We build robots for research groups and race teams. We need a two-legged humanoid robot that runs untethered on roads, at races and public demonstrations.

1. Volume: 40 a year. It is a premium product; performance comes before cost.
2. Size: no taller than 1.55 m standing in its shoes, and no wider than 450 mm with its arms hanging, to fit our travel case.
3. Mass: 40 kg at most, ready to run, so that two people can lift it.
4. Running: it must run with a flight phase. One leg must take a landing at 2.5 times the robot's weight.
5. Energy: 48 V supply, 600 W average while running, 0.6 h on one charge. The battery must be changed at the roadside within five minutes, with no cover removed.
6. Hands: each carries 1 kg hung from it with the arm straight out. Grasping isn't needed.
7. Feet: it wears ordinary size 43 running shoes, which the customer replaces.
8. Senses: it must see obstacles all round, and depth ahead.
9. Stopping: a red button on its back and a wireless stop must each cut the drives' power, even if a computer hangs.
10. Event equipment: it carries a stick-on tracker of 50 x 36 x 18 mm and a timing chip strapped to a forearm. Our gantry needs two M6 lifting eyes at the shoulders.
11. Environment: dry roads, 5 to 35 °C, with dust. No cable may lie outside the covers, where it would snag.
12. Our trade: we are a small-lot machine and printing shop. There is no budget for moulds or casting tools, and two fitters assemble everything with hand tools.

## Design

**What a landing asks of the leg**

At the 40 kg limit, a landing at 2.5 times weight is 40 x 9.81 x 2.5 = 981 N. I take it on the forefoot, 90 mm ahead of the ankle. In mid-stance the thigh leans 30° forward and the knee bends 64°. The knee is then 162 mm ahead of the hip, and the ankle almost under it.

- Ankle pitch: 981 x 0.09 = 88 N m; peak available 90.
- Knee: the force passes 83 mm behind it, 82 N m; available 140.
- Hip pitch: 79 mm lever, 78 N m; available 120.
- Hip roll: the body's centre is 109 mm inboard, 107 N m; available 120.
- Hip yaw: its axis leans 30° with the thigh, so it takes 107 x sin 30° = 53 N m; available 70.
- Ankle roll: 30 mm off centre, 29 N m; available 45, but not on top of full pitch, as both use the same two drives.

Placing a foot freely takes six axes a leg. Five an arm, three at the waist and two at the neck make 27.

**One kind of drive, in four sizes**

A strain-wave gear of 80:1 would spin the knee's motor at 15,000 rpm when the joint turns at 20 rad/s. It would also multiply the rotor's inertia at landing by (80/23.4)² = 12, compared with a 23.4:1 gear. A single planetary stage of 9:1 needs 2.6 times the motor torque. Two planetary stages lie between. At 140 N m the knee's motor gives 140/(23.4 x 0.94) = 6.4 N m, which is 67 kPa of shear in its 58 x 18 mm air gap. That is a short-time load; the knee's rated torque is 45 N m.

Six large drives (90 x 57 mm) work hip pitch, hip roll and knee. Three medium ones turn hips and waist, four compact ones work the ankles, and ten small ones the arms and waist tilt. Stators, gear sets and crossed roller bearings are bought. We turn the housings from 7075, with every seat bored from the front in one chucking, so that motor and gears share one axis. All but the ankle drives are hollow, which keeps the limbs' cables inside. Wrists and neck use a bought 38 x 40 mm actuator.

**Where the leg's mass sits**

Two drives at the ankle itself would put 0.9 kg of motors, gears and bearings 310 mm below the knee. In the calf, at 87 and 157 mm, their inertia about the knee is a sixth of that. They work the foot through 25 mm cranks and steel rods on a 30 mm heel lever: together for pitch, against each other for roll. In mid-travel each drive gives 90/0.03/2 x 0.025 = 37.5 N m.

With the ankle bent 28° up, the heel lever shrinks to 24 mm and the rods pull 3.6 kN. With the ground force that makes 4.6 kN on two 8 x 10 mm bushes, or 29 MPa; PTFE-lined bronze bears 140.

A rod could also drive the knee from higher in the thigh. Over 145° of travel, though, its lever falls to cos 72.5° = 30% at both ends. The knee drive therefore sits on the knee axis, and its own bearing carries the shin.

**A narrow pelvis and a leaning trunk**

The hip pitch drives stand back to back, 118 mm between output faces, in two identical milled halves. The waist's turning drive hangs above them from a deck. Above it a hollow steel cross lets the trunk tilt, with the leg cables on its axis. Two small drives tilt it through 26 mm cranks and rods 48 mm ahead of the cross: 110/0.048/2 x 0.026 = 30 N m each at the peak of 110 N m. An upper body of about 16 kg, leaning 100 mm at 2.5 g, asks 39.

**Arms and head**

With the arm straight out, 1 kg at 0.5 m asks 4.9 N m of the shoulder. The arm, about 2 kg centred near 0.2 m, asks 3.9. The sum of 8.8 N m is inside the small drive's rated 10. As nothing is grasped, each hand is one rigid printed piece with curled fingers.

The head weighs about 1.2 kg and is centred some 90 mm above its axis. Even held level it asks only 1.1 N m, against the actuator's rated 1.7. A dome lidar hangs in an open head frame and looks out through face, ears and back; a stereo camera sits above it.

**Metal carries, nylon covers**

Forty sets a year never repay casting tools, so the frames are milled from 7075. Most are channels, plates or sleeves that a cutter reaches from a few sides. Cranks, rods and crosses are 42CrMo4, because they are thin and highly loaded.

Covers are PA12, powder-printed with a 2.2 mm wall and painted. Most are split shells: one half is screwed to the frame, the other to the first. The visor and the strips on brow and chest are printed in resin. The foot plate runs 160 mm ahead of the ankle, so toe-off goes through metal, and printed forms fill the shoe at heel and toe.

**Power, stops and wires**

The pack holds 432 Wh and slides in from behind onto a fixed plug, held by two screws. Two switches in series feed the drives. Each has its own stop loop, through one contact of the red button and one of the wireless receiver, so neither stop needs a computer.

Each limb is a chain of 48 V and CAN from drive to drive. The wires cross its joints inside the drives' tubes, loose and unsleeved, so that each twists by itself. Blowers in pelvis and thighs cool the hip pitch and knee drives; the hip roll drives have only vent slots.

**Building and servicing it**

Drives are built and calibrated on the bench. The pelvis comes first, then waist, torso cage, boards and head. Arms and legs grow outward, link on flange and next drive on link, with cables threaded as they go. Some screws are reached through an empty drum before its drive goes in. Blue discs at knee and elbow, and a hatch at the hip, sit on peelable tape over the screws.

**Check against the brief**

- Tooling: met; no moulds or casting tools. Building 40 a year with two fitters and hand tools: not shown; their hours and the force of the press fits must be worked out.
- Height: met, 1,383 mm. Width: met, 377 mm over the elbows, with the elbows bent about 30° so that the hands hang before the thighs; with straight arms they would meet the hips.
- Mass: about 35 kg, an estimate to be weighed.
- Landing: met by the drives' torque in mid-stance with a vertical force on the foot's centre line, 31 to 90 mm ahead of the ankle. At 90 mm the ankle has only 2 N m in hand. The knee has 58, about 350 mm above the ground, which 58/0.35 = 166 N of braking uses up. So a landing that also brakes or pushes sideways must be worked out before it is tested, as must the frames' strength and fatigue. Missed further forward: at 120 mm it asks 118 N m of the ankle's 90. Missed further back: under the ankle the knee's lever is 173 mm, which asks 170 N m of its 140. The controller must keep the force between.
- Flight phase: to be tested.
- Run time: 432/600 = 0.72 h, met if the average holds; to be tested.
- Battery change: two screws and no cover; the time is to be tested.
- Payload: met, 8.8 of 10 N m. Depth ahead: met, 86 x 58° through the visor.
- Event equipment: met; the tracker sits on the 39 x 52 mm radio, the chip on the right forearm, and two M6 eyes on the torso's roof.
- Shoes: fit not shown. The forms are 245 mm long from heel to toe, a size 43 last 43 x 6.67 = 287 mm; they must be matched to the bought shoe.
- Sight all round: missed with the head still, as its pillars between face, ears and back shade the lidar. The neck must turn to fill those sectors.
- Hidden cables: missed at two places. At the waist a 45 mm gap between the covers leaves the leg cables shielded only by the joint round them. Behind the shoulders the leads of the radio and the stop receiver cross an open gap of about 20 mm. Before release a soft gaiter must close the waist and a printed duct must enclose the two leads. The gaiter's foot belongs on the plate under the cross, which turns with the trunk, as the pelvis would wring it through 90° each way; its room beside the rods and the heat it holds in have to be worked out.
- Stops: met in the circuit; to be tested on the gantry.
- Heat and dust: to be tested. The encoders are sealed in, but the blowers have no filters; these must be added, and the airflow they cost worked out.
- Cost: not costed.

No joint has a brake, so the robot sinks when power is cut, and whoever pressed the button stands beside it. Before release each driver board must be made to short its motor's windings as soon as its supply is gone, so that the joints give way slowly; how the robot then goes down, and what a stop at full speed does to the gears, must be tested on the gantry. The model still lacks this shorting, the waist gaiter, the duct for the two leads, the blowers' filters, and the hard stops, changed crank and bonded tubes named below.

These weak spots stay open. The limbs have no hard stops, and must get them before release. The waist rolls only 12° each way; the stride uses 3°. The knee's rated torque at top speed is 900 W, while a leg's 15 A branch gives 720 W continuously; the slow fuse has to bear short pulses, which must be checked against its curve. With the right foot pointed far down, a crank's washer may meet its rod end at about 37° of the 58°; the stride uses 15°. Until the crank is changed, the controller must stop short of that. The cable tubes hold by 0.02 mm of interference alone; as they carry the output encoders' magnets, they must be bonded too.

design.py (build123d, millimetres) builds the pieces and their assembly, and ends with product, the parts list, where each made piece names the folder of its shop programs. Part 1 of 5:

FILE: design.py
"""Silver running humanoid, 27 axes. Each link is drawn with X forward, Y to the left and Z up, about its own joint."""
import functools
import math
from collections import defaultdict
from types import SimpleNamespace

from build123d import *


X, Y, Z = Vector(1, 0, 0), Vector(0, 1, 0), Vector(0, 0, 1)
CUT, KEEP = Mode.SUBTRACT, Mode.INTERSECT
SIDES = {"left": 1, "right": -1}

# ---------------------------------------------------------------- skeleton
HIP_HEIGHT, LEAN = 648.2, 2
HIP_Y, YAW_X, YAW_Z, THIGH, SHIN = 109, 30, 113, 212, 310
WAIST_Z, SHOULDER_Y, SHOULDER_Z, NECK_Z = 140, 148, 284, 355
ARM_YAW_Z, UPPER_ARM, FOREARM = 86, 116, 190

# Axis: parent, child, place on the parent, direction, range from standing straight, angle in the stride (left, right).
# A range is that of one axis alone, and has no hard stop. The controller keeps the limbs off the trunk, and narrows
# the roll of ankle and waist near the ends of their pitch, where a crank nears its dead centre
TRUNK_AXES = {
    "waist yaw": ("pelvis", "waist", (0, 0, WAIST_Z), Z, (-90, 90), -10),
    "waist roll": ("waist", "waist cross", (0, 0, 0), X, (-12, 12), 0),
    "waist pitch": ("waist cross", "torso", (0, 0, 0), Y, (-15, 20), -3),
    "neck yaw": ("torso", "neck", (0, 0, NECK_Z), Z, (-60, 60), 0),
    "neck pitch": ("neck", "head", (0, 0, 0), Y, (-25, 25), 0),
}
LIMB_AXES = {
    "hip pitch": ("pelvis", "hip", (0, HIP_Y, 0), Y, (-120, 60), (19, -54)),
    "hip roll": ("hip", "upper thigh", (0, 0, 0), X, (-25, 60), (2, 2)),
    "hip yaw": ("upper thigh", "thigh", (YAW_X, 0, -YAW_Z), Z, (-60, 60), (-6, 4)),
    "knee": ("thigh", "shin", (-YAW_X, 0, -THIGH), Y, (0, 145), (42, 51)),
    "ankle pitch": ("shin", "ankle cross", (0, 0, -SHIN), Y, (-42, 58), (8, -29)),
    "ankle roll": ("ankle cross", "foot", (0, 0, 0), X, (-20, 20), (0, 0)),
    "shoulder pitch": ("torso", "shoulder", (0, SHOULDER_Y, SHOULDER_Z), Y, (-170, 90), (19, 29)),
    "shoulder roll": ("shoulder", "deltoid", (0, 0, 0), X, (-10, 130), (13, 18)),
    "arm yaw": ("deltoid", "upper arm", (0, 0, -ARM_YAW_Z), Z, (-90, 90), (0, -3)),
    "elbow": ("upper arm", "forearm", (0, 0, -UPPER_ARM), -Y, (0, 135), (132, 112)),
    "wrist roll": ("forearm", "hand", (0, 0, -FOREARM), Z, (-90, 90), (0, -40)),
}

# ---------------------------------------------------------------- skin
# Rows: station along the link, back, front, half width, fullness (2 is an ellipse) and, if any, a shift outward.
WALL, SEAM, SCORE = 2.2, 0.3, 0.8  # SCORE: depth of a seam line or border in a shell's face
HEAD_ROWS = [(18, -6, 50, 24, 2.2), (26, -27, 57, 35, 2.3), (45, -38, 61, 44, 2.3), (75, -49, 63, 50, 2.4), (110, -56, 64, 53, 2.4),
             (135, -53, 68, 50, 2.3), (150, -42, 60, 41, 2.2), (160, -25, 41, 27, 2), (165, -1, 15, 7, 2)]
TORSO_ROWS = [(12, -56, 68, 64, 4), (35, -63, 74, 80, 4.2), (70, -67, 76, 94, 4.2), (150, -68, 77, 95, 4.2), (195, -68, 78, 96, 4), (215, -68, 86, 97, 3.5),
              (250, -68, 81, 98, 3.4), (290, -64, 67, 99, 3.3), (320, -55, 54, 95, 3), (331, -50, 50, 74, 2.6), (336, -47, 48, 52, 2.2), (342, -46, 47, 47, 2)]
PELVIS_ROWS = [(-54, -17, 17, 58, 4.5), (-46, -42, 42, 61, 4.5), (-26, -59, 59, 62, 4), (10, -65, 65, 63, 3.6), (52, -66, 66, 65, 3.4), (72, -66, 66, 79, 3.2), (90, -64, 64, 73, 3.1), (108, -61, 61, 62, 3)]
UPPER_THIGH_ROWS = [(-112, -16, 76, 46, 2.1), (-80, -17, 76, 46, 2.2), (-50, -18, 75, 45, 2.4), (-15, -5, 67, 42, 2.9), (10, 5, 59, 40, 3), (28, 14, 52, 30, 2.8), (39, 26, 44, 10, 2.4)]
THIGH_ROWS = [(-232, -28, 15, 24, 4), (-215, -28, 22, 28, 4), (-190, -24, 28, 33, 3.5), (-160, -22, 38, 37, 3.4), (-125, -32, 44, 40, 2.8), (-92, -44, 46, 43, 2.6), (-50, -45, 47, 45, 2.3), (0, -46, 46, 46, 2.1)]
SHIN_ROWS = [(-280, -36, 31, 29, 3.9), (-250, -41, 34, 32, 3.9), (-195, -47, 42, 38, 3.5), (-157, -49, 46, 41, 3.4), (-105, -47, 49, 42.5, 3.3, 1.5), (-70, -42, 52, 43, 3.3, 3), (-45, -36, 55, 43, 3.3, 4),
             (-10, -10, 60, 30, 2.9), (18, 20, 64, 19, 2.8)]
SHOULDER_ROWS = [(-59, -38, 38, 38, 2), (-46, -42, 42, 38, 2.3), (-30, -42, 42, 36, 2.8), (-10, -41, 41, 35, 4), (8, -40, 40, 33, 5), (22, -39, 39, 25, 5), (33, -37, 37, 9, 5)]  # outward; half height
DELTOID_ROWS = [(-72, -30.5, 30.5, 30.5, 2), (-45, -31, 33, 31, 2.4), (-22, -31, 33, 31, 4), (0, -32, 32, 31, 6), (16, -32, 32, 26.5, 6), (26, -32, 31, 17, 6), (30.5, -31, 28, 5, 5)]
UPPER_ARM_ROWS = [(-106, -22, 5, 22, 3.5), (-86, -28, 13.5, 25, 3.5), (-55, -29, 23, 28, 2.6), (-20, -30, 29, 30, 2.1), (13, -30.5, 30.5, 30.5, 2)]
FOREARM_ROWS = [(-189, -18, 18, 18, 2), (-130, -23, 23, 23, 2), (-80, -26, 26, 26, 2.2, 1), (-50, -28, 18.5, 28, 2.8, 5), (-30, -27, 10.5, 28, 3.5, 8), (-12, -25, 5, 28, 3.5, 8.5)]
PALM_ROWS = [(-82, -30, 31, 8, 3), (-72, -35, 36, 13, 3), (-44, -33, 35, 17, 2.6), (-15, -21, 22, 18, 2.2), (0, -18, 18, 18, 2)]
# Along X: station, underside, top, half width, fullness.
FACE_ROWS = [(-62, 50, 112, 36, 2.8), (-25, 53, 108, 31, 2.8), (15, 52, 108, 31, 2.8), (42, 45, 108, 34, 2.8), (70, 26, 112, 41, 2.6)]
EAR_ROWS = [(-58, -30, 26, 42, 2.2), (-42, -20, 16, 30, 2.2), (0, -17, 13, 26, 2.2), (42, -20, 16, 30, 2.2), (58, -30, 26, 42, 2.2)]  # along Y
SOLE_ROWS = [(-82, -64, -50, 12, 3), (-74, -78, -42, 32, 4), (-50, -87, -40, 44, 5), (0, -88, -41, 44, 5), (50, -86, -43, 46, 5), (100, -85, -44, 56, 5), (150, -75, -40, 53, 5), (187, -55, -32, 36, 4), (203, -39, -27, 12, 3)]
SHOE_ROWS = [(-69, -52, -25, 8, 2.5), (-61, -62, 6, 25, 2.8), (-45, -66, 20, 35, 3), (0, -68, 16, 39, 3), (45, -70, 22, 41, 2.7), (100, -72, -3, 49, 2.6), (150, -64, -13, 46, 2.6), (184, -47, -15, 30, 2.5), (197, -35, -22, 10, 2.2)]

# ---------------------------------------------------------------- joint drives
# A drive's Z axis points out of its output face, which is z = 0; its socket window looks along X.
FACE = -0.5  # the front face of the case
CLAMP_GAP = 0.15  # between output flange and carrier, so that they grip the bearing
ROTOR_BEARING_W, POST, BOARD = 4, 2.7, 1.6
LIP, WAVE = 0.7, 0.5  # the lip behind each rotor bearing; the wave washer that preloads them, as fitted
MAGNET_W, TUBE_LIP, CODE_GAP, CODE_DISC = 2.5, 0.6, 1.75, 0.5  # output magnet and its stop; from the board to the rotor's code disc, and its thickness
PLAY, PRESS, BOND, LEAD_IN = 0.04, 0.02, 0.06, 0.4  # on diameters: pilots, press fits, glued seats; chamfers
BALL_FIT = 0.01  # ball bearings are so tight on the hub, and slide in their seats
SEAL, WIPER, LAND = (1.6, 2.4), 0.5, 1.2  # section of the lip seal in the rotor hub; felt washer over the board's hole; the rim on which the board lies
SOCKET_PITCH, SOCKET_DEPTH, SOCKET_PEG = 2.5, 10.38, (3.2, 1.7)  # Molex Nano-Fit: from pin to pin; from the mouth to the pins, and to the pegs, with their hole
KEY_DEPTH = 4  # of the ring gear's dowel in the housing
CLEARANCE = {2: 2.2, 2.5: 2.9, 3: 3.4, 4: 4.5, 5: 5.5, 6: 6.6}


def stage(module, sun, ring, planets, face):
    """A planetary stage from its numbers of teeth; sun and ring become pitch diameters."""
    return SimpleNamespace(sun=module * sun, ring=module * ring, planets=planets, face=face, ratio=1 + ring / sun)


def drive_size(**sizes):
    """A drive's sizes, with the levels that follow from them."""
    d = SimpleNamespace(**{"tail": sizes["d"], "top": -3.5, "race": sum(sizes["roller"][:2]) / 2} | sizes)
    d.ratio = round(d.fast.ratio * d.slow.ratio, 1)
    d.nested = d.fast.ring < d.gap  # the input stage lies inside the rotor
    d.bolted = d.roller[1] == d.d  # the crossed roller's outer ring has screw holes of its own, and needs no cap
    d.body = d.stator if d.bolted else d.roller[1]  # the pilots of the ring gear
    d.bearing_foot = d.top - d.roller[2]
    d.slow_top = d.bearing_foot - 1.2
    d.fast_top = d.slow_top - d.slow.face - 1.5
    d.gear_floor = d.fast_top - d.fast.face - 0.4
    d.shoulder = d.fast_top - 0.5 if d.nested else d.gear_floor - 1.4
    d.iron_top = d.shoulder - d.turns - 0.4
    d.iron_foot = d.iron_top - d.stack
    d.wall_back = d.iron_foot - d.turns - 2
    d.board = d.wall_back - POST
    d.front, d.rear = d.gear_floor - LIP - WAVE, d.wall_back + LIP + ROTOR_BEARING_W  # tops of the rotor's bearings
    d.web = (d.rear + 0.5, d.front - ROTOR_BEARING_W - 0.6)
    d.rim = (d.shoulder + 1.4, d.bearing_foot) if d.bolted else (d.bearing_foot - 3, d.bearing_foot - 1)  # the ring gear's flange
    d.pin = sum(d.web) / 2
    d.shaft = min(d.fast.sun, d.rotor_bearing[0] - 1.8)
    d.flange = d.race - 2
    d.board_hole = d.magnet[1] + 1
    return d


# fast, slow: input and output stage; at peak torque their teeth see 420 MPa at the root and 1,500 MPa on the flanks at most.
# roller: bore, outside, width of the inner ring, whose top is at `top`. joint: where output flange and carrier meet.
# ties: the circle of screws that clamp the ring gear's flange, whose grip holds 1.6 times the peak torque or more; tie: their length and seat; key: its dowel.
# sockets: the x of each mouth on the board; ways: its contacts. pigtail: the x of the outgoing lead's solder holes, and of the clip that holds it on the board.
BIG_BOARD = dict(board_d=67.5, posts=[(-23, 17), (23, -17)], phases=(30.5, 19, 1.5), sockets=[25], ways=8, pigtail=(-28, -15), window=23, pad=(13, 20, 26), limb="Leg", wiper=(15, 23),
                 turns=2, dowel=(4, 14), joint=-5.5)
THIN_SHAFT = dict(rotor_bearing=(12, 18), magnet=(7, 11), code_disc=21, wiper=(8, 14), turns=1.5)
LARGE = drive_size(name="Large", d=90, length=57, mount=(84, 6, 4), output=(50, 8, 5), pilot=35, roller=(60, 76, 8), stator=75, gap=58, stack=18, chamber=76,
                   fast=stage(0.4, 33, 117, 3, 6), slow=stage(0.8, 21, 87, 4, 8), ties=(82, 12, 3), tie=(20, FACE), key=(3, 10),
                   rotor_bearing=(15, 21), tube=(10, 8.4), magnet=(12, 18), code_disc=28, **BIG_BOARD)
# Hip and waist yaw: rollers of 5 bear 15 kN at rest, against 6.6 from the leg's bending in a stumble; the wide tube passes both legs' wires.
MEDIUM = drive_size(name="Medium", d=80, length=54, mount=(74, 6, 4), output=(40, 6, 4), pilot=28, roller=(47, 80, 10), race=59, top=-2.5, stator=68, gap=53, stack=15, chamber=68,
                    fast=stage(0.4, 39, 105, 3, 4), slow=stage(0.5, 31, 133, 4, 7), ties=(74, 12, 3), tie=(25, -4), key=(3, 16),
                    rotor_bearing=(17, 23), tube=(12, 10.5), magnet=(14, 18), code_disc=27, **BIG_BOARD)
# The ankle's drive: its heavy bearing takes the crank's overhang, and no cable passes through it.
COMPACT = drive_size(name="Compact", d=67, tail=58, length=51, mount=(62, 6, 3), output=(22, 6, 4), pilot=13, dowel=(3, 14), roller=(30, 55, 10), joint=-6, stator=54, gap=40, stack=14, chamber=54,
                     fast=stage(0.3, 24, 96, 3, 4), slow=stage(0.6, 21, 83, 4, 5), ties=(60.5, 12, 2.5), tie=(20, FACE), key=(3, 10), tube=(4, 0), **THIN_SHAFT,
                     board_d=53.5, posts=[(-16, 15), (16, -15)], phases=(23.3, 17, 1), sockets=[23, -23], ways=8, pigtail=None, window=23, pad=(9, 15, 19), limb="Ankle")
# Arms and waist tilt: rollers of 4 bear 6 kN at rest, or 110 N m of tilt, against 2 kN at the waist's peak.
SMALL = drive_size(name="Small", d=54, length=50, mount=(49, 4, 3), output=(23, 6, 3), pilot=16, dowel=(2, 10), roller=(28, 54, 7.5), race=37, top=-2, joint=-4.75, stator=46, gap=32, stack=13, chamber=44,
                   fast=stage(0.3, 29, 145, 3, 3), slow=stage(0.5, 20, 88, 4, 5), ties=(50, 8, 2), tie=(20, -4.5), key=(2, 18), tube=(6, 5), **THIN_SHAFT,
                   board_d=43.5, posts=[(-14, 11), (14, -11)], phases=(17.8, 21, 1), sockets=[18.5], ways=4, pigtail=(-18, -10), window=16, pad=(8.5, 11, 15), limb="Arm")
# Bought actuator of wrists and neck: bolt circle, number and thread as above.
MINI = SimpleNamespace(name="Miniature", d=38, length=40, mount=(32, 4, 3), output=(17, 4, 3), pilot=10, flange=24)
PITCH = {2: 0.4, 2.5: 0.45, 3: 0.5, 4: 0.7, 5: 0.8, 6: 1}
SPIGOT, HEAD_SEAT = 2, {"Large": 4.5, "Medium": 4.5, "Compact": 4.5, "Small": 3.5, "Miniature": 3}  # length of a link's pilot; screw heads above the output face

# ---------------------------------------------------------------- frames
PITCH_Y, ROLL_X, KNEE_Y, WAIST_TOP = 59, 31, 31, 112  # output faces of the leg and waist drives
SHOULDER_FACE, ARM_ROLL_X, ELBOW_Y, WRIST_Z = 84, 22, 24, 122  # and of the arm drives
DRUM, ELBOW_DRUM, MOUNT = 48, 29.5, 4  # radii of the sleeves round the drives; plates that carry a drive by its face
YAW_DROP = 30  # the hip yaw drive ends so far below the thigh's seam, to pass under the pelvis
KNEE_PLATE, ELBOW_PLATE = 10, 7  # by which shin and forearm sit on their flanges
KNEE_WINDOW, KNEE_GROOVE = 55, 25  # the knee drive's socket looks up the thigh at this angle; its cable goes on down the shin, slanting forward
ANKLE_DRIVES, ANKLE_FACE, CALF, WAIST_DRIVE = (-87, -157), -14, 36.5, (39.5, 29, 62)  # CALF: half width of the shin's frame
CRANKS = {"Ankle": (COMPACT, 25, 9), "Waist": (SMALL, 26, 4.5)}  # drive, throw, height of the ball's seat
# Spherical plain bearings to ISO 12240-1, GE 8 at the cranks and GEG 6 below: bore, ball, width. They swivel 15 and 21 degrees.
CRANK_BALL, LOWER_BALL, EYE_SEAT = (8, 13, 8), (6, 13, 9), (16, 5)
LINK, EYE_R = 6, 10  # thickness of the push rods, radius of their eyes
AXLES, AXLE_GRIP = {"Ankle": 40, "Waist": 20}, 0.2  # shoulder screws of the lower balls; what they clamp is so much longer
HEEL_BALL, WAIST_BALL = (-29.7, 15.6, -4.2), (48, 45, -10)
LINKS = {"Long ankle rod": (223, 9), "Short ankle rod": (153, 9), "Waist rod": (73, 10)}  # between ball centres; how far the upper one lies outward
JOURNAL, BUSH_D, EAR, EAR_R = 8, 10, 10, 8.5  # an ankle's bush sees 25 MPa at each step and 41 at worst, and bears 140 as it swings
THRUST, END_PLAY = 0.5, 0.1  # thrust washers of the crosses, and the play beside each
ANKLE_CROSS, WAIST_CROSS = (14, 10), (23, 23)  # from the centre to the ears, along X and Y
GUIDE_BORE = 10  # the spine's way through the waist plate
INSOLE, WRIST_SHAFT = -46, 11  # a rib in the forearm's cuff backs the shaft when the hand is knocked
CAGE_Y, SIDE_PLATE, SHELF, ROOF, BULKHEAD = 82, 5.5, (94, 102), (310, 318), (10, 16)
PELVIS_BOLTS, DECK_BOLT, IMU_BOLT = [(47, -26), (52.7, 4)], 35, (13, 86)
BLOCK_BOLTS = [(x, y) for x in (-1, 15) for y in (-53, 53)]
CAGE_BOLTS = [(x, sum(SHELF) / 2, 4) for x in (-34, -9, 16)] + [(x, sum(ROOF) / 2, 4) for x in (-13, 13)] + [(sum(BULKHEAD) / 2, z, 3) for z in (130, 230)]
CAGE_DOWELS = [(x, sum(SHELF) / 2) for x in (-22, 4)] + [(x, ROOF[1] - 3.2) for x in (-5, 5)] + [(sum(BULKHEAD) / 2, z) for z in (150, 210)]
PELVIS_DOWEL, PELVIS_WINDOW = (50, -11), (19, 38, 69)  # x and z; half width, foot and top
TOE, KEEL = 160, 120  # the foot plate ends beyond the ball of the shoe; there its keel runs out
FILLER_BOLTS, HEEL_BOLTS = [(x, y) for x in (54, 96) for y in (-21, 21)], [(-52, -11), (-52, 11)]
BLOWER, BLOWER_BOLTS, FAN_SOCKET = (40, 10), [(16, -16), (16, 16)], (15, -15)  # its outlet looks along X; its socket on a leg driver board
THIGH_BEAM, DRIVER_HOLES = 32, {"thigh": 5.2, "before the drum": 3.8, "upper arm": 3.8}  # half depth of the thigh's channel; holes for a straight driver
EYE_Y, PACK_BOLTS = 66, [(y, sum(ROOF) / 2) for y in (-30, 30)]
BATTERY = ((-69, 9), 66, (102, 240))  # back and front, half width, foot and top
RAIL_Z, RAIL_BOLTS = 170, (-22, 0)
DOCK = (-8, -47, 228)  # the mouth of the battery's socket
DOCK_BOLTS = [(DOCK[1] + k * 12.5, DOCK[2]) for k in (1, -1)]
POWER_BOARD, POWER_Z, STANDOFF = (132, 72), 142, 6
POWER_BOLTS = [(a, b) for a in (-62, 0, 62) for b in (-32, 32)]
COMPUTERS = {"Motion computer": (-40, 216), "Perception computer": (36, 216)}  # y, z on the bulkhead
COMPUTER_BOLTS = [(a, b) for a in (-29, 29) for b in (-24, 24)]
SHELL_BOLTS, SKIRT_BOLTS, BLOCK_Y = [(-28, 112), (-30, 186), (32, 163)], [(-6, 49), (30, 49)], 60  # each flank on the cage, and on the waist block
FLANK_BOLTS = [(x, y, z) for y, bolts in ((CAGE_Y + SIDE_PLATE, SHELL_BOLTS), (BLOCK_Y, SKIRT_BOLTS)) for x, z in bolts]
# Battery; left leg, right leg, left waist drive; left arm, right arm, neck; motion computer, perception computer, stop loops; right waist drive.
POWER_SOCKETS = {"J1": (-57, 0), "J2": (16, -28), "J3": (-16, -28), "J4": (44, -28), "J5": (47, 27), "J6": (-47, 27), "J7": (27, 27), "J8": (-22, 23), "J9": (14, 23), "J10": (2, 20), "J11": (-44, -28)}
KNEE_RING_BOLTS, ELBOW_RING_BOLTS, COLLAR_BOLTS = [(-11.5, -27.7), (-11.5, 27.7)], [(-8, -14), (-8, 14)], (-26, 26)
PELVIS_SIDE_BOLTS, SPEAKER_BOLTS, AERIAL = [(-29, 52), (29, 52)], (-25, 25), (-103, 37)

# ---------------------------------------------------------------- shells
THIGH_SCOOPS = [(45.5, -11), (39, -63), (34.5, -124)]  # the top one lies over the hip yaw drive, and has no screw
# Split shells: rows, the x of the split, screw size, screws (y, z), and ribs that steady them on the frame (station, opening)
SHELLS = {
    "pelvis": (PELVIS_ROWS, 0, 2.9, [(-62, 82), (62, 82)], [(104, (-46, 46, -46, 46))]),
    "thigh": (THIGH_ROWS, 6, 2.9, [(s * y, z) for s in (1, -1) for y, z in THIGH_SCOOPS[1:]], [(z, (-THIGH_BEAM, THIGH_BEAM, -25, 25)) for z in (-36, -72)]),
    "shin": (SHIN_ROWS, -8, 2.2, [(40.5, -71), (-33, -57), (32, -198), (-32, -198)], [(-208, (-50, 22, -28, 28))]),
    "torso": (TORSO_ROWS, 0, 2.9, [(s * y, z) for s in (1, -1) for y, z in ((50, 324), (63, 37))], []),
    "shoulder": (SHOULDER_ROWS, 0, 2.2, [(-50, -30), (-50, 30)], [(-44, (-34, 18, -17, 17))]),
    "deltoid": (DELTOID_ROWS, 0, 2.2, [(-24, -24), (24, -24)], [(-33.5, (-27.5, 40, -27.5, 27.5))]),
    "upper arm": (UPPER_ARM_ROWS, -6, 2.2, [(s * y, z) for s in (1, -1) for y, z in ((24, -18), (21.5, -70))], [(-10, (-19, 19, -17, 17))]),
    "forearm": (FOREARM_ROWS, -3, 2.2, [(-17, -58), (-13, -165), (13, -165)], [(-80, (-20, 20, -20, 22)), (-184, (-WRIST_SHAFT / 2, WRIST_SHAFT / 2) * 2)]),
}
# Where one half of each is screwed to its frame
ANCHORS = {"pelvis": [(-46, s * IMU_BOLT[0], IMU_BOLT[1]) for s in (1, -1)], "thigh": [(-THIGH_BEAM, 0, -54), (-THIGH_BEAM, 0, -82)], "shin": [(-EAR_R, 0, -214), (-EAR_R, 0, -246)],
           "torso": [(-21, -62, 314), (-21, 62, 314)], "shoulder": [(-34, -37, -11), (-34, -37, 11)], "deltoid": [(28, -11.7, -29), (28, 11.7, -29)],
           "upper arm": [(-19, -7, -18), (-19, 7, -18)], "forearm": [(-18, 25.5, -38), (-18, 20, -48)]}
SHELL_SCREW = {2.2: 8, 2.9: 9.5}  # lengths
FLANK = [(-36, 20, 10), (-36, 245, 14), (32, 245, 30), (56, 210, 40), (56, 70, 30), (62, 18, 4), (90, 16), (90, 0), (-48, 0)]  # the blue panel, seen from the side
APRON = [(23, -60), (38, 20, 60), (52, 64, 14), (90, 69), (90, -60)]  # the blue side of the pelvis, seen from the front
SKIRT_TOP, BORDER, CUFF = 76, 5, -12  # the seam across each flank; the sunk edge of the apron; the seam round each hand
REAR_EAR = -24.8  # the inner face of the shoulder's rear ear
LINK_PLATE, LINK_SWEEP = 28.5, 104  # radius of the shoulder link's plate in that ear; diameter of the room that the deltoid leaves the link
BELT_TOP = 107  # the pelvis shell's rim
HELMET_BOLTS = [(-30, 106), (-10, 44)]
LIDAR_BOLTS, CAMERA_BOLTS, HEAD_DECK = [(-25, -25), (-25, 25), (15, -29), (15, 29)], [(31, -20), (31, 20)], 113
DOME_X, DOME = 9, 50
CAMERA_X, LENS_Z, PANE = (37.5, 52.5), 127, (53, 54)  # back and front of the depth camera and of its window
PACK_SHELF, RADIO_BOLTS, RECEIVER_BOLTS = (319, 323), [(-76, -20), (-76, 20)], [(-104, -26), (-104, 10)]
TIE_MOUNT = (9.5, 3.5)  # width, height
CLIPS, CLIP_LENGTH = {"Leg": (5.6, 4), "Arm": (4.4, 2.6)}, 5  # width and height, bore


# ---------------------------------------------------------------- modelling helpers
def evened(rows):
    """Rows at even steps on curves that pass through the given ones without overshoot."""
    steps = [math.hypot(b[0] - a[0], max(abs(v - u) for u, v in zip(a[1:4], b[1:4]))) for a, b in zip(rows, rows[1:])]
    rates = [[(v - u) / h for u, v in zip(a, b)] for a, b, h in zip(rows, rows[1:], steps)]
    slopes = [rates[0], *([2 * p * q / (p + q) if p * q > 0 else 0 for p, q in zip(a, b)] for a, b in zip(rates, rates[1:])), rates[-1]]
    out, count = [], 2 * len(rows) + 4
    for i in range(count):
        s, k = i * sum(steps) / (count - 1), 0
        while k < len(steps) - 1 and s > steps[k]:
            s, k = s - steps[k], k + 1
        t, h = s / steps[k], steps[k]
        out.append([(1 + 2 * t) * (1 - t) ** 2 * a + t * (1 - t) ** 2 * h * p + t * t * (3 - 2 * t) * b + t * t * (t - 1) * h * q
                    for a, b, p, q in zip(rows[k], rows[k + 1], slopes[k], slopes[k + 1])])
    return out


def skin(rows, wall=0.0, shut=(False, False), at=Plane.XY):
    """The smooth body through the rows or, with a wall, the room inside it, which runs out past each end that isn't shut."""
    rows = evened([(*row, 0)[:6] for row in rows])
    if wall:
        near = [(rows[max(k - 1, 0)], rows[min(k + 1, len(rows) - 1)]) for k in range(len(rows))]
        moved = []
        for row, (a, b) in zip(rows, near):
            grow = [way * (b[i] - a[i]) / (b[0] - a[0]) for i, way in ((1, -1), (2, 1), (3, 1))]
            steep = sum(grow) / 3
            slide = wall * steep / math.hypot(1, steep)
            back, front, side = (wall * math.hypot(1, g) - g * slide for g in grow)
            moved.append([row[0] + slide, row[1] + back, row[2] - front, max(row[3] - side, 1.5), *row[4:]])
        for end, way, closed in ((0, 1, shut[0]), (-1, -1, shut[1])):
            moved[end][0] = rows[end][0] + way * (wall if closed else -0.5)
        rows = moved
    wires = []
    for z, back, front, half, n, shift in rows:
        points = []
        for k in range(24):
            c, s = math.cos(math.radians(195 + 15 * k)), math.sin(math.radians(195 + 15 * k))
            r = (abs(c) ** n + abs(s) ** n) ** (-1 / n)
            points.append(at.from_local_coords(((back + front) / 2 + (front - back) / 2 * r * c, shift + half * r * s, z)))
        wires.append(Wire([Edge.make_spline(points, periodic=True, parameters=list(range(25)))]))
    return Solid.make_loft(wires)


OUTWARD = Plane((0, 0, 0), X, Y)  # stations along Y
FORWARD = Plane((0, 0, 0), Z, X)  # stations along X


def rod(d, a, b):
    """A round bar from a to b."""
    a, b = Vector(a), Vector(b)
    return Solid.make_cylinder(d / 2, (b - a).length, Plane(a, z_dir=b - a))


def slab(xs=(-500, 500), ys=(-500, 500), zs=(-500, 500)):
    """The room between pairs of planes."""
    return Solid.make_box(*(abs(b - a) for a, b in (xs, ys, zs)), Plane((min(xs), min(ys), min(zs))))


def skeleton():
    """Every link's frame in the stride, and every axis with its parent, child, place, direction, travel from standing straight and angle in the stride."""
    frames, axes = {"pelvis": Pos(0, 0, HIP_HEIGHT) * Rot(0, 0, -90) * Rot(0, LEAN, 0)}, dict(TRUNK_AXES)
    for side, s in SIDES.items():
        for name, (parent, child, (x, y, z), way, travel, angles) in LIMB_AXES.items():
            parent = parent if parent in ("pelvis", "torso") else f"{side} {parent}"
            axes[f"{side} {name}"] = (parent, f"{side} {child}", (x, s * y, z), Vector(s * way.X, way.Y, s * way.Z), travel, angles[s < 0])
    for parent, child, place, way, travel, angle in axes.values():
        frames[child] = frames[parent] * Pos(place) * Location((0, 0, 0), tuple(way), angle)
    return frames, axes


FRAME, AXES = skeleton()


def ring(outer, inner, z0, z1):
    """The section of a plain ring."""
    return [(inner / 2, z0), (outer / 2, z0), (outer / 2, z1), (inner / 2, z1)]


def turned(points, at=Location(), mode=Mode.ADD):
    """Revolves a section of (radius, z) about Z; a third number chamfers that corner."""
    corners = []
    for last, corner, following in zip(points[-1:] + points[:-1], points, points[1:] + points[:1]):
        here = Vector(corner[0], 0, corner[1])
        corners += [here + (Vector(p[0], 0, p[1]) - here).normalized() * corner[2] for p in (last, following)] if len(corner) > 2 else [here]
    revolve(Face(Wire.make_polygon(corners)).moved(at), Axis.Z.located(at), mode=mode)


def outline(*points):
    """A flat face through the corners; a third number rounds that corner."""
    face = Face(Wire.make_polygon([(p[0], p[1]) for p in points]))
    for p in points:
        if len(p) > 2:
            face = face.fillet_2d(p[2], [face.vertices().sort_by_distance((p[0], p[1], 0))[0]])
    return face


def both(*points):
    """A face symmetric about its upright axis, from the corners of its right half."""
    return outline(*points, *((-p[0], *p[1:]) for p in points[::-1] if p[0]))


def oblong(a0, a1, b0, b1, radius):
    return outline((a0, b0, radius), (a1, b0, radius), (a1, b1, radius), (a0, b1, radius))


def prism(face, axis, start, end, mode=Mode.ADD):
    """Extrudes a face drawn in (y, z) along X, in (x, z) along Y or in (x, y) along Z."""
    plane = Plane.YZ if axis == X else Plane.XZ if axis == Y else Plane.XY
    return extrude(face.moved(Pos(axis * start) * Location(plane)), end - start, dir=axis, mode=mode)


def facing(point, way, window):
    """The place whose Z axis is `way` and whose X axis is `window`."""
    return Location(Plane(point, window, way))


def bolt_circle(pattern, z=0.0, turn=0.5):
    """Places on a bolt circle; the X axis lies between two of them."""
    return [Rot(0, 0, 360 * (k + turn) / pattern[1]) * Pos(pattern[0] / 2, 0, z) for k in range(pattern[1])]


FLIP = Rot(180, 0, 0)


def drilled(places, d, depth):
    """Holes that run down Z from each place."""
    add([rod(d, (0, 0, 0), (0, 0, -depth)).moved(p) for p in places], mode=CUT)


def tapped(places, m, depth):
    """Blind threads, with the tap drill's hole running on under them."""
    drilled(places, m, depth)
    drilled(places, m - PITCH[m], depth + 2 * PITCH[m])


def sunk(places, m, depth, access=0.01):
    """Countersunk clearance holes for ISO 10642 heads, with a way for the head above them."""
    head, hole = 1.12 * m, CLEARANCE[m] / 2
    section = Face(Wire.make_polygon([(0, 0, access), (head, 0, access), (head, 0, 0), (hole, 0, hole - head), (hole, 0, -depth), (0, 0, -depth)]))
    add([Solid.revolve(section, 360, Axis.Z).moved(p) for p in places], mode=CUT)


# ---------------------------------------------------------------- the drive's pieces
def phase_places(d):
    return [Rot(0, 0, -90 + k * d.phases[1]) * Pos(d.phases[0], 0, 0) for k in (-1, 0, 1)]


def post_places(d, z):
    return [Pos(x, -y, z) * FLIP for x, y in d.posts]


def thermistor_place(d):
    """The boss round the two pins of the winding's thermistor, which also clocks the stator."""
    return Rot(0, 0, -42) * Pos(d.phases[0] - 1, 0, 0)


def thermistor_pins(d):
    return [thermistor_place(d) * Pos(0, y) for y in (-0.85, 0.85)]


def key_place(d):
    """The foot of the dowel that clocks ring gear and bearing to the housing; both lift off it."""
    return Pos(-d.ties[0] / 2, 0, d.rim[0] - KEY_DEPTH)


def pin_places(d):
    """The two cross pins by which the rotor hub drives the slotted sun shaft; they end short of the cable tube."""
    return [facing((s * (d.tube[0] / 2 + 0.4), 0, d.pin), X * s, Z) for s in (1, -1)]


def encoder_room(d):
    """The recess under the board, seen from the board's top: all but a rim and the two posts."""
    with BuildSketch(mode=Mode.PRIVATE) as room:
        Circle(d.board_d / 2 - LAND)
        with Locations(*((mouth + math.copysign(20 - LAND, mouth), 0) for mouth in d.sockets)):
            Rectangle(40, d.d, mode=CUT)
        for x, y in d.posts:
            with Locations(Rot(0, 0, math.degrees(math.atan2(y, x))) * Pos(math.hypot(x, y) + 10, 0)):
                SlotCenterToCenter(20, 4.6, mode=CUT)
    return Face(room.face().outer_wire().offset_2d(-2.2).offset_2d(2.2))


def housing(d):
    """All seats are bored from the front. The board is sealed onto a rim behind the rear wall, and so shuts the encoders in."""
    r, tail, bearing, mouth = d.d / 2, d.tail / 2, d.rotor_bearing[1] / 2 + BALL_FIT, d.rim[0]
    lip, relief = d.wall_back + LIP, d.shoulder - 0.5
    waist = [(r, d.shoulder - 2, LEAD_IN), (tail, d.shoulder - 2 - r + tail)] if tail < r else []
    pilot = [] if d.bolted else [(d.stator / 2, relief - 0.5), (d.body / 2, relief)]
    with BuildPart() as part:
        turned([(r, mouth, 0.2), *waist, (tail, -d.length, LEAD_IN), (d.chamber / 2, -d.length, LEAD_IN), (d.chamber / 2, d.board), (bearing - 1, d.board),
                (bearing - 1, lip), (bearing, lip), (bearing, d.rear, LEAD_IN), (d.stator / 2, d.rear), *pilot, (d.body / 2, mouth, 0.3)])
        for outer, floor in ((d.stator, d.iron_foot), (d.stator - 1, d.iron_foot - d.turns - 0.5)):
            turned(ring(outer, d.rotor_bearing[1] + 3, floor, d.rear), mode=CUT)
        prism(encoder_room(d).moved(FLIP), Z, d.board, d.wall_back, CUT)
        add([slab((0, math.copysign(r, mouth)), (-d.window / 2, d.window / 2), (-d.length, d.board - BOARD + 1)) for mouth in d.sockets], mode=CUT)
        if not waist:
            tapped([p * FLIP for p in bolt_circle(d.mount, -d.length)], d.mount[2], 2 * d.mount[2] + 1.5)
        tapped(bolt_circle(d.ties, mouth), d.ties[2], d.tie[0] - d.tie[1] + mouth + 1)
        drilled([key_place(d) * FLIP], d.key[0] - PRESS, KEY_DEPTH)
        drilled(post_places(d, d.board), 2, POST + 2)
        drilled([p * Pos(0, 0, d.iron_foot) for p in phase_places(d)], d.phases[2] + 1.3, d.turns + 2)
        drilled([thermistor_place(d) * Pos(0, 0, d.iron_foot)], 3.05, d.turns + 2)
    return part.part


def front_holes(d):
    """In the front of a drive's case: the threads by which it is mounted, and the hole for the dowel."""
    tapped(bolt_circle(d.mount, FACE), d.mount[2], 2 * d.mount[2] + 1.5)
    drilled([key_place(d) * FLIP], d.key[0] + 0.05, d.key[1] + 0.5)


def bearing_cap(d):
    """Its lip clamps the crossed roller's outer ring on the steel face of the ring gear, with 0.02 of nip as it seats on the flange"""
    bore, seat, lip = d.flange / 2 + 0.3, d.body / 2, d.race / 2 + 0.6
    with BuildPart() as part:
        turned([(bore, FACE, 0.2), (d.d / 2, FACE, 0.3), (d.d / 2, d.rim[1], 0.2), (seat, d.rim[1], 0.3), (seat, d.top), (lip, d.top), (lip, d.top + 0.6), (bore, d.top + 0.6)])
        sunk(bolt_circle(d.ties, FACE), d.ties[2], FACE - d.rim[1])
        front_holes(d)
    return part.part


def output_bearing(d, which):
    """One ring of the crossed roller. A bolted outer ring is the front of the case, and has a pilot in the ring gear."""
    bore, race, pilot, foot = d.roller[0], d.race / 2, (d.body - PLAY) / 2, d.bearing_foot
    with BuildPart() as part:
        add(bearing_ring(bore, 2 * d.race - bore, foot, d.top, which))
        if d.bolted and which == "outer":
            turned([(race + 0.6, FACE), (d.d / 2, FACE, LEAD_IN), (d.d / 2, foot, 0.2), (pilot, foot), (pilot, foot - 1, 0.3), (race + 2, foot - 1), (race + 2, d.top), (race + 0.6, d.top)])
            drilled(bolt_circle(d.ties, FACE), CLEARANCE[d.ties[2]], FACE - foot)
            drilled(bolt_circle(d.ties, FACE), 2 * d.ties[2] + 0.4, FACE - d.tie[1])
            front_holes(d)
    return part.part


def output_flange(d):
    """The link's screws pass through it into the carrier, and so clamp the crossed roller's inner ring."""
    seat, mouth = (d.roller[0] + PRESS) / 2, d.tube[0] / 2 + 2
    with BuildPart() as part:
        turned([(d.pilot / 2, 0, LEAD_IN), (d.flange / 2, 0, LEAD_IN), (d.flange / 2, d.top), (seat, d.top), (seat, d.joint + CLAMP_GAP, 0.3), (mouth, d.joint + CLAMP_GAP), (mouth, -2.5, 1.5), (d.pilot / 2, -2.5)])
        drilled(bolt_circle(d.output), CLEARANCE[d.output[2]], 8)
        drilled([Pos(-d.output[0] / 2, 0)], d.dowel[0] + 0.05, 8)
    return part.part


def rotor_hub(d):
    """The cross pins are pressed flush with the floors of their counterbores; behind the sun shaft is the seat of the lip seal."""
    shaft, rim, bore = (d.rotor_bearing[0] + BALL_FIT) / 2, (d.gap - 5 - BOND) / 2, d.shaft / 2
    front, end, (low, high) = d.front - ROTOR_BEARING_W, d.board + CODE_GAP + CODE_DISC, d.web
    neck, seal = d.tube[0] / 2 + 0.5, d.tube[0] / 2 + SEAL[0]
    with BuildPart() as part:
        turned([(bore, d.front, 0.3), (shaft, d.front, 0.3), (shaft, front), (shaft + 0.9, front), (shaft + 0.9, high), (rim, high, 0.2), (rim, low, 0.2), (shaft + 0.9, low), (shaft + 0.9, d.rear),
                (shaft, d.rear), (shaft, end, 0.3), (seal, end, 0.2), (seal, end + SEAL[1]), (neck, end + SEAL[1]), (neck, d.pin - 2.3), (bore, d.pin - 2.3)])
        drilled([facing((rim, 0, d.pin), X, Z)], 2 - PRESS, 2 * rim)
        drilled([p * Pos(0, 0, 8) * FLIP for p in pin_places(d)], 2.6, rim)
    return part.part


def cable_tube(d):
    """Pressed into the carrier up to its lip, it turns with the output: it carries the output encoder's ring and guards the wires; bore and bell mouth are coated with PTFE."""
    outer, inner, seat, end = d.tube[0] / 2, d.tube[1] / 2, (d.magnet[0] - BOND) / 2, d.board - BOARD
    head, rim = end + TUBE_LIP, d.magnet[1] / 2 - 0.5
    with BuildPart() as part:
        turned([(inner, d.joint - 1), (outer, d.joint - 1, 0.3), (outer, head + MAGNET_W), (seat, head + MAGNET_W, 0.2), (seat, head), (rim, head), (rim, end), (inner, end)])
        if inner:
            fillet(part.edges().group_by(Axis.Z)[0].sort_by(SortBy.RADIUS)[0], min(d.tube[0] / 5, 2))
    return part.part


def stator(d):
    """Frameless stator: slotted iron, potted end turns with a thermistor, and pins in moulded sleeves."""
    with BuildPart() as part:
        turned(ring(d.stator - BOND, d.gap + 0.8, d.iron_foot, d.iron_top))
        turned(ring(d.stator - 1.4, d.gap + 1, d.iron_foot - d.turns, d.iron_foot))
        coil = slab((d.gap / 2 + 0.8, d.stator / 2 - 1.2), (-d.gap / 11, d.gap / 11), (d.iron_top, d.iron_top + d.turns))
        add([coil.rotate(Axis.Z, 30 * k) for k in range(12)])
        add([rod(d.phases[2], (0, 0, d.iron_foot - 1), (0, 0, d.board - BOARD - 0.8)).moved(p) for p in phase_places(d)])
        add([rod(0.5, (0, 0, d.iron_foot - 1), (0, 0, d.board - BOARD - 0.8)).moved(p) for p in thermistor_pins(d)])
        for size, places in ((d.phases[2] + 1, phase_places(d)), (3, [thermistor_place(d)])):
            add([rod(size, (0, 0, d.iron_foot - 1), (0, 0, d.wall_back - 0.5)).moved(p) for p in places])
    return part.part


def plain_ring(outer, inner, z0, z1):
    with BuildPart() as part:
        turned(ring(outer, inner, z0, z1))
    return part.part


def ring_gear(d):
    """Both stages' rings, drawn at their pitch circles, with a flange for the screws and the seat of the input bearing."""
    outer, seat, foot, lip = (d.body - PLAY) / 2, d.rotor_bearing[1] / 2 + BALL_FIT, d.front - ROTOR_BEARING_W, d.gear_floor - LIP
    nose, fast, slow, edge = d.fast.ring / 2 + 1.8, d.fast.ring / 2, d.slow.ring / 2, d.d / 2 - 0.1
    collar = [] if d.bolted else [(outer, d.bearing_foot, 0.3), (outer, d.rim[1])]
    steps = [(nose, d.shoulder), (nose, d.gear_floor - 1.4)] if d.nested else []
    with BuildPart() as part:
        turned([(slow, d.bearing_foot), *collar, (edge, d.rim[1]), (edge, d.rim[0]), (outer, d.rim[0]), (outer, d.shoulder, 0.3), *steps, (seat + 2, d.gear_floor - 1.4), (seat + 2, foot),
                (seat, foot, 0.3), (seat, lip), (seat - 1, lip), (seat - 1, d.gear_floor), (fast, d.gear_floor), (fast, d.fast_top + 1), (slow, d.fast_top + 1)])
        drilled([Pos(0, 0, d.bearing_foot)], d.body if d.bolted else d.race + 1.2, 1.2)
        drilled(bolt_circle(d.ties, d.rim[1]), CLEARANCE[d.ties[2]], d.rim[1] - d.rim[0])
        drilled([key_place(d) * FLIP], d.key[0] + 0.05, d.key[1])
    return part.part


def planets(gears, top, foot):
    size = (gears.ring - gears.sun) / 2
    return [rod(size - 0.3, (0, 0, top), (0, 0, foot)).moved(p) for p in bolt_circle((gears.sun + size, gears.planets), turn=0)]


def carrier(d):
    """Output carrier with its planets; the link's screws go into it."""
    foot, seat, bore, lip = d.slow_top, (d.roller[0] + PRESS) / 2, (d.tube[0] - PRESS) / 2, max(d.tube[1] / 2, 1)
    with BuildPart() as part:
        turned([(lip, d.joint, 0.6), (seat, d.joint), (seat, d.bearing_foot), (d.flange / 2, d.bearing_foot), (d.flange / 2, foot), (bore, foot, 0.3), (bore, d.joint - 1), (lip, d.joint - 1)])
        drilled(bolt_circle(d.output, d.joint), d.output[2], 10)
        drilled([Pos(-d.output[0] / 2, 0, d.joint)], d.dowel[0] - PRESS, 10)
        add(planets(d.slow, foot, d.slow_top - d.slow.face))
    return part.part


def input_stage(d):
    """Sun shaft, first planets, their carrier and the second sun, drawn as one"""
    bore = d.tube[0] + 0.4
    with BuildPart() as part:
        turned(ring(d.shaft - PLAY, bore, d.pin - 2, d.fast_top))
        turned(ring(d.fast.sun - PLAY, bore, d.fast_top - d.fast.face, d.fast_top))
        add(slab(ys=(-1.01, 1.01), zs=(d.pin - 2, d.pin + 1.2)), mode=CUT)
        turned(ring(d.fast.ring - 6, bore, d.fast_top, d.fast_top + 1.2))
        turned(ring(d.slow.sun - PLAY, bore, d.fast_top + 1.2, d.slow_top - 0.3))
        add(planets(d.fast, d.fast_top, d.fast_top - d.fast.face))
    return part.part


def driver_board(d):
    """The bare board; its top looks to the rear of the drive."""
    with BuildPart() as part:
        with BuildSketch():
            Circle(d.board_d / 2)
            Circle(d.board_hole / 2, mode=CUT)
            with Locations(*((mouth + math.copysign(20, mouth), 0) for mouth in d.sockets)):
                Rectangle(40, d.window, mode=CUT)
            with Locations(*((mouth - math.copysign(SOCKET_PEG[0], mouth), s * (d.ways - 1) * SOCKET_PITCH / 2) for mouth in d.sockets for s in (1, -1))):
                Circle(SOCKET_PEG[1] / 2, mode=CUT)
            with Locations(*d.posts):
                Circle(CLEARANCE[2] / 2, mode=CUT)
            with Locations(*(Rot(0, 0, 180) * p for p in phase_places(d))):
                Circle(d.phases[2] / 2 + 0.1, mode=CUT)
            with Locations(*((p.position.X, -p.position.Y) for p in thermistor_pins(d))):
                Circle(0.4, mode=CUT)
        extrude(amount=BOARD)
    return part.part


def thermal_pad(d):
    """Squeezed from 2 between the bridge's lower switches and the housing's rear wall, which takes their heat."""
    half, near, far = d.pad
    with BuildPart() as part:
        prism(oblong(-half, half, near, far, 0.5), Z, 0, POST - 1.05)
    return part.part


def make_leg_thermal_pad():
    return thermal_pad(LARGE)


def make_ankle_thermal_pad():
    return thermal_pad(COMPACT)


def make_arm_thermal_pad():
    return thermal_pad(SMALL)


def make_leg_driver_board():
    return driver_board(LARGE)


def make_ankle_driver_board():
    return driver_board(COMPACT)


def make_arm_driver_board():
    return driver_board(SMALL)


def make_miniature_actuator_case():
    with BuildPart() as part:
        turned([(MINI.flange / 2 + 0.03, FACE), (MINI.d / 2, FACE, 0.5), (MINI.d / 2, -MINI.length, 0.5), (0, -MINI.length), (0, -10.05), (MINI.flange / 2 + 1.03, -10.05),
                (MINI.flange / 2 + 1.03, -7.95), (MINI.flange / 2 + 0.03, -7.95)])
        drilled(bolt_circle(MINI.mount, FACE) + [p * FLIP for p in bolt_circle(MINI.mount, -MINI.length)], 3, 7)
        add(slab((-5.7, 5.7), (-2.2, 2.2), (-MINI.length, 6.2 - MINI.length)), mode=CUT)
    return part.part


def make_miniature_actuator_output():
    with BuildPart() as part:
        turned([(0, -2.5), (MINI.pilot / 2, -2.5), (MINI.pilot / 2, 0, LEAD_IN), (MINI.flange / 2, 0), (MINI.flange / 2, -8), (MINI.flange / 2 + 1, -8), (MINI.flange / 2 + 1, -10), (0, -10)])
        drilled(bolt_circle(MINI.output), 3, 7)
    return part.part


# ---------------------------------------------------------------- frames
def along(angle, a, b):
    """The direction at an angle from a toward b."""
    return a * math.cos(math.radians(angle)) + b * math.sin(math.radians(angle))


# Where each drive sits in the frame that carries it, and its flange in the frame that it turns; left side.
PITCH_DRIVE, PITCH_FLANGE = facing((0, PITCH_Y, 0), Y, Z), facing((0, PITCH_Y - HIP_Y, 0), Y, -X)
ROLL_DRIVE, ROLL_FLANGE = facing((ROLL_X, 0, 0), X, -Y), facing((ROLL_X, 0, 0), X, -Z)
YAW_DRIVE, THIGH_FLANGE = facing((YAW_X, 0, -YAW_Z - YAW_DROP), -Z, X), facing((0, 0, -YAW_DROP), -Z, Y)
KNEE_DRIVE, KNEE_FLANGE = facing((-YAW_X, KNEE_Y, -THIGH), Y, along(KNEE_WINDOW, X, Z)), facing((0, KNEE_Y, 0), Y, along(KNEE_GROOVE, -Z, X))
KNEE_RING = facing((0, KNEE_Y, 0), Y, -Z)
CALF_DRIVES = [facing((ANKLE_FACE, 0, z), -X, along(angle, Y, Z)) for z, angle in zip(ANKLE_DRIVES, (55, 135))]
TURN_DRIVE, TURN_FLANGE = facing((0, 0, WAIST_TOP), Z, -X), facing((0, 0, WAIST_TOP - WAIST_Z), Z, along(60, X, Y))
TILT_DRIVES = [facing((WAIST_DRIVE[0], s * WAIST_DRIVE[1], WAIST_DRIVE[2]), X, along(90 + 45 * s, Y, Z)) for s in (1, -1)]
SWING_DRIVE, SWING_FLANGE = facing((0, SHOULDER_FACE, SHOULDER_Z), Y, X), facing((0, SHOULDER_FACE - SHOULDER_Y, 0), Y, -X)
LIFT_DRIVE, LIFT_FLANGE = facing((ARM_ROLL_X, 0, 0), X, -Y), facing((ARM_ROLL_X, 0, 0), X, -Z)
TWIST_DRIVE, TOP_FLANGE = facing((0, 0, -ARM_YAW_Z), -Z, X), facing((0, 0, 0), -Z, X)
ELBOW_DRIVE, ELBOW_FLANGE = facing((0, ELBOW_Y, -UPPER_ARM), Y, Z), facing((0, ELBOW_Y, 0), Y, -Z)
WRIST_DRIVE, WRIST_FLANGE = facing((0, 0, -WRIST_Z), -Z, X), facing((0, 0, FOREARM - WRIST_Z), -Z, X)
PAN_DRIVE, PAN_FLANGE = facing((0, 0, ROOF[0] - FACE), Z, X), facing((0, 0, ROOF[0] - FACE - NECK_Z), Z, X)
NOD_DRIVE = facing((0, MINI.length / 2, 0), Y, X)
# One blower draws air past the hip and waist drives; one in each thigh blows down the frame onto the knee's drum.
HIP_BLOWER, KNEE_BLOWER = facing((46 + BLOWER[1], 0, 50.5), -X, -Z), facing((3, 22, -84), -Y, -Z)

def output_seat(d, at, thick, access=0.0, groove=None, countersunk=True, hole=None):
    """Where a link sits on a drive's output: pilot, cable hole, screws and dowel. groove: floor and length of a cable way along X."""
    turned([(0, 0), (d.pilot / 2 - PLAY / 2, 0), (d.pilot / 2 - PLAY / 2, -SPIGOT), (0, -SPIGOT)], at)
    seat = HEAD_SEAT[d.name]
    if countersunk:
        sunk([at * p for p in bolt_circle(d.output, seat)], d.output[2], seat, thick - seat + access + 0.01)
    else:
        drilled([at * p for p in bolt_circle(d.output, thick)], CLEARANCE[d.output[2]], thick)
    if d is not MINI:
        drilled([at * Pos(0, 0, thick + access)], hole or d.pilot - 6, thick + access + SPIGOT)
        drilled([at * Pos(-d.output[0] / 2, 0) * FLIP], d.dowel[0] + 0.05, min(thick + access, 6) if thick < 7 else 3.5)
    if groove:
        half = 2.7 if d is SMALL else 3.3
        extrude(oblong(0, groove[1] + half, -half, half, half - 0.1).moved(at * Pos(0, 0, groove[0])), thick + 1, dir=Plane(at).z_dir, mode=CUT)


def face_seat(d, at, sleeve, access=0.01):
    """Where a frame carries a drive by its front face: a sleeve or recess round it, and a plate with countersunk screws."""
    drilled([at * Pos(0, 0, FACE)], d.d + PLAY, sleeve)
    drilled([at * Pos(0, 0, FACE + MOUNT + access)], d.flange + 2, MOUNT + access)
    sunk([at * p for p in bolt_circle(d.mount, FACE + MOUNT)], d.mount[2], MOUNT, access)


def back_seat(d, at, thick, sleeve=0.0, countersunk=True):
    """Where a frame carries a drive by its back: a sleeve round it or a pilot in its board chamber, with room for the sockets."""
    back = at * Pos(0, 0, -d.length) * FLIP
    if sleeve:
        drilled([back], d.d + PLAY, sleeve)
    else:
        turned(ring(d.chamber - PLAY, 0, -1.2, 0), back)
    drilled([back * Pos(0, 0, thick if countersunk else 2.2)], d.chamber - (2.2 if d is SMALL else 4), (thick if countersunk else 2.2) + 1.2)
    places = [back * p for p in bolt_circle(d.mount, thick)]
    if countersunk:
        sunk(places, d.mount[2], thick)
    else:
        drilled(places, CLEARANCE[d.mount[2]], thick)


def bush_seats(axis, gap, centre=(0, 0, 0)):
    """A yoke's two seats for wrapped bushes, which are pressed flush with the ears."""
    r = (BUSH_D - PRESS) / 2
    for s in (1, -1):
        turned([(0, gap - 1), (r, gap - 1), (r, gap + EAR - LEAD_IN), (r + LEAD_IN, gap + EAR), (0, gap + EAR)], facing(centre, axis * s, Z), CUT)


def lug(radius, *points, centre=(0, 0)):
    """The face that wraps a circle and some points."""
    c, corners = Vector(centre), [Vector(p) for p in points]
    touch = [c + (p - c).normalized().rotate(Axis.Z, way * math.degrees(math.acos(radius / (p - c).length))) * radius for p, way in ((corners[-1], 1), (corners[0], -1))]
    crown = c + (touch[1] - touch[0]).normalized().rotate(Axis.Z, -90) * radius
    return Face(Wire([*Wire.make_polygon([touch[1], *corners, touch[0]], close=False).edges(), Edge.make_three_point_arc(touch[0], crown, touch[1])]))


def blended(beam, radius, centre, blend):
    """A beam's face run into a disc, with the hollow corners rounded."""
    with BuildSketch(mode=Mode.PRIVATE) as sketch:
        add(beam if beam.normal_at().Z > 0 else -beam)
        with Locations(Pos(*centre) * Rot(0, 0, -90)):
            Circle(radius)
        fillet([v for v in sketch.vertices() if abs(math.dist((v.X, v.Y), centre) - radius) < 0.01 and v.Y > centre[1]], blend)
    return sketch.face()


def anchors(name):
    return [facing(p, X * p[0], Z) for p in ANCHORS[name]]


def make_pelvis_half():
    """Two of these, face to face, hold the hip pitch drives back to back and the waist drive above them."""
    top = WAIST_TOP - 2
    with BuildPart() as part:
        prism(blended(both((46, 60), (46, 0)), 49, (0, 0), 20), Y, 0, 46)
        add(rod(98, (0, 0, 0), (0, PITCH_Y + FACE + MOUNT, 0)))
        prism(outline((-46, 0), (46, 0), (46, 46, 14), (-46, 46, 14)), Z, 60, top)
        prism(both((0, -42), (48, -33, 5), (54, -22, 5), (57.5, 10, 5), (46, 17, 8.5), (46, 26), (0, 26)), Y, 0, 8)  # the flange ends well below the blower's outlet
        face_seat(LARGE, PITCH_DRIVE, 60)
        drilled([Pos(0, 0, top)], MEDIUM.d + 2, top - 52)
        half, sill, lintel = PELVIS_WINDOW
        prism(both((half, sill, 6), (half, lintel, 11)), X, -60, 60, CUT)  # behind, for the plugs and the cooling air; in front, the blower covers it
        for x, z in PELVIS_BOLTS:
            drilled([facing((x, 8, z), Y, X)], CLEARANCE[4], 8)
            drilled([facing((-x, 8, z), Y, X)], 4, 8)
        drilled([facing((PELVIS_DOWEL[0], 0, PELVIS_DOWEL[1]), -Y, X)], 5 - PRESS, 5)
        drilled([facing((-PELVIS_DOWEL[0], 0, PELVIS_DOWEL[1]), -Y, X)], 5.02, 5.4)
        tapped([facing((46 * way, BLOWER_BOLTS[1][1], HIP_BLOWER.position.Z - BLOWER_BOLTS[1][0]), X * way, Z) for way in (1, -1)], 3, 7)
        drilled([facing((46 * way, IMU_BOLT[0], IMU_BOLT[1]), X * way, Z) for way in (1, -1)], 3, 9)
        tapped([facing((x, 46, z), Y, X) for x, z in PELVIS_SIDE_BOLTS], 3, 7)
        tapped([Pos(s * DECK_BOLT, DECK_BOLT, top) for s in (1, -1)], 4, 10)
    return part.part


def make_pelvis_deck():
    top = WAIST_TOP + FACE + MOUNT
    with BuildPart() as part:
        add(rod(112, (0, 0, WAIST_TOP - 2), (0, 0, top)))
        face_seat(MEDIUM, TURN_DRIVE, 2)
        sunk([Pos(a * DECK_BOLT, b * DECK_BOLT, top) for a in (1, -1) for b in (1, -1)], 4, 6)
    return part.part


HIP_DRUM, HIP_SLOT = (ROLL_X - LARGE.length - 7, ROLL_X + 2.5), 6.4
HIP_CAP_BOLTS = [facing((HIP_DRUM[0], y, 0), -X, Z) for y in (-40, 40)]


def make_hip_link():
    """The inner half of the blue hip drum: it cradles the roll drive on the pitch drive's flange."""
    with BuildPart() as part:
        prism(lug(DRUM, (-46, 33), (-46, -33)), X, *HIP_DRUM)
        add([slab(ys=(-60, -46)), slab((HIP_DRUM[0] + 7, 50), (0, 60))], mode=CUT)
        turned(ring(64, 0, 0, 4), PITCH_FLANGE)
        back_seat(LARGE, ROLL_DRIVE, 7, 62)
        output_seat(LARGE, PITCH_FLANGE, 4.5, 14, hole=18)
        prism(oblong(-26, 0, -HIP_SLOT / 2, HIP_SLOT / 2, 3.1), Y, -55, -40, CUT)  # the cable's way to the roll drive's socket
        drilled(HIP_CAP_BOLTS, 3, 7)
    return part.part


HIP_EAR, YAW_BACK = (34.5, 44.5), MEDIUM.length - YAW_Z - YAW_DROP
THIGH_TOP_BOLTS = [facing(Vector(YAW_X, 0, YAW_BACK + 3.7) + along(a, X, Y) * 40.5, along(a, X, Y), Z) for a in (170, 190)]


def make_hip_bracket():
    """An ear on the hip roll flange, thicker toward the plate from which the yaw drive hangs."""
    (x0, x1), top = HIP_EAR, YAW_BACK + 7
    with BuildPart() as part:
        ear = lug(32, (-22, top), (-33.8, top), (-33.8, top - 3), (33.8, top - 3), (33.8, top), (27, top))
        prism(ear.fillet_2d(6.2, [v for v in ear.vertices() if abs(v.X) < 30 and v.Y < top + 1]), X, x0, x1 + 7.5)
        add(slab((x1, 99), zs=(-34, 99)), mode=CUT)
        add(rod(MEDIUM.d + 1, (YAW_X, 0, YAW_BACK), (YAW_X, 0, top)))
        turned(ring(64, 0, 0, x1 - ROLL_X), ROLL_FLANGE)
        back_seat(MEDIUM, YAW_DRIVE, 7, countersunk=False)
        output_seat(LARGE, ROLL_FLANGE, x1 - ROLL_X, groove=(x0 - ROLL_X + 2.5, 20))
        prism(oblong(1, 22, -13, 13, 5), Z, YAW_BACK, top, CUT)  # for the plugs
        prism(oblong(x1 + 9, 90, -MEDIUM.window / 2, MEDIUM.window / 2, 4), Z, YAW_BACK - 2, top, CUT)
        tapped(THIGH_TOP_BOLTS, 3, 6.5)
    return part.part


def make_shoulder_bracket():
    """An ear on the shoulder roll flange, braced by a saddle on the plate from which the arm yaw drive hangs."""
    radius, front, foot = 16.5, ARM_ROLL_X + 6, SMALL.length - ARM_YAW_Z
    with BuildPart() as part:
        add([rod(SMALL.d + 1, (0, 0, foot), (0, 0, foot + 5)), slab((6, ARM_ROLL_X), (-radius, radius), (foot, foot + 13))])
        for s in (1, -1):
            prism(oblong(-10, ARM_ROLL_X + 1, *sorted((s * 14, s * 40)), 6.2), Z, foot + 5, 0, CUT)  # for the screws' heads
        add([rod(SMALL.d + 1.4, (0, 0, 0), (ARM_ROLL_X, 0, 0)), slab((-40, REAR_EAR + 0.8))], mode=CUT)
        prism(lug(radius, (-radius, foot), (radius, foot)), X, ARM_ROLL_X, front)
        back_seat(SMALL, TWIST_DRIVE, 5, countersunk=False)
        output_seat(SMALL, LIFT_FLANGE, 6, groove=(2.5, -foot - 5))
        prism(oblong(-17, 1, -9, 9, 5), Z, foot, foot + 5, CUT)  # for the plugs
        prism(oblong(-7, 7, foot - 10, foot + 6, 3.5), X, ARM_ROLL_X - 4, 40, CUT)
        tapped(anchors("deltoid"), 3, 6)
    return part.part


@functools.cache
def make_left_thigh_frame():
    """A channel, open to the inside, from the hip yaw flange to the drum of the knee drive, whose heat it spreads."""
    back, top, half = KNEE_Y - LARGE.length - 7, -YAW_DROP - 1, THIGH_BEAM
    with BuildPart() as part:
        beam = outline((half, top), (half, -130, 60), (10, -200), (-13.5, -200), (-13.5, -142, 20), (-half, -99, 20), (-half, top))
        prism(blended(beam, DRUM, (-YAW_X, -THIGH), 7), Y, -25, 25)
        add(rod(2 * DRUM, (-YAW_X, back, -THIGH), (-YAW_X, 25, -THIGH)))
        turned(ring(48, 0, 0, 1), THIGH_FLANGE)
        prism(outline((half - 4, top - 7, 4.3), (half - 4, -130, 56), (14, -173, 7), (-5, -154, 7), (-5, -136, 3), (-16, -125, 7), (4 - half, -98, 16), (4 - half, top - 7, 4.3)), Y, -25, 22, CUT)
        back_seat(LARGE, KNEE_DRIVE, 7, 60)
        prism(oblong(20, 68, -LARGE.window / 2, LARGE.window / 2, 5).moved(Pos(-YAW_X, -THIGH) * Rot(0, 0, KNEE_WINDOW)), Y, back, -16, CUT)
        output_seat(MEDIUM, THIGH_FLANGE, 8, countersunk=False)
        for place in (THIGH_FLANGE * p * FLIP for p in bolt_circle(MEDIUM.output, 20)):  # the driver passes through the empty drum
            drilled([place], DRIVER_HOLES["thigh" if place.position.X < DRUM - YAW_X else "before the drum"], 220)
        drilled([KNEE_BLOWER * Pos(*p) for p in BLOWER_BOLTS] + anchors("thigh"), 3, 6)
    return part.part
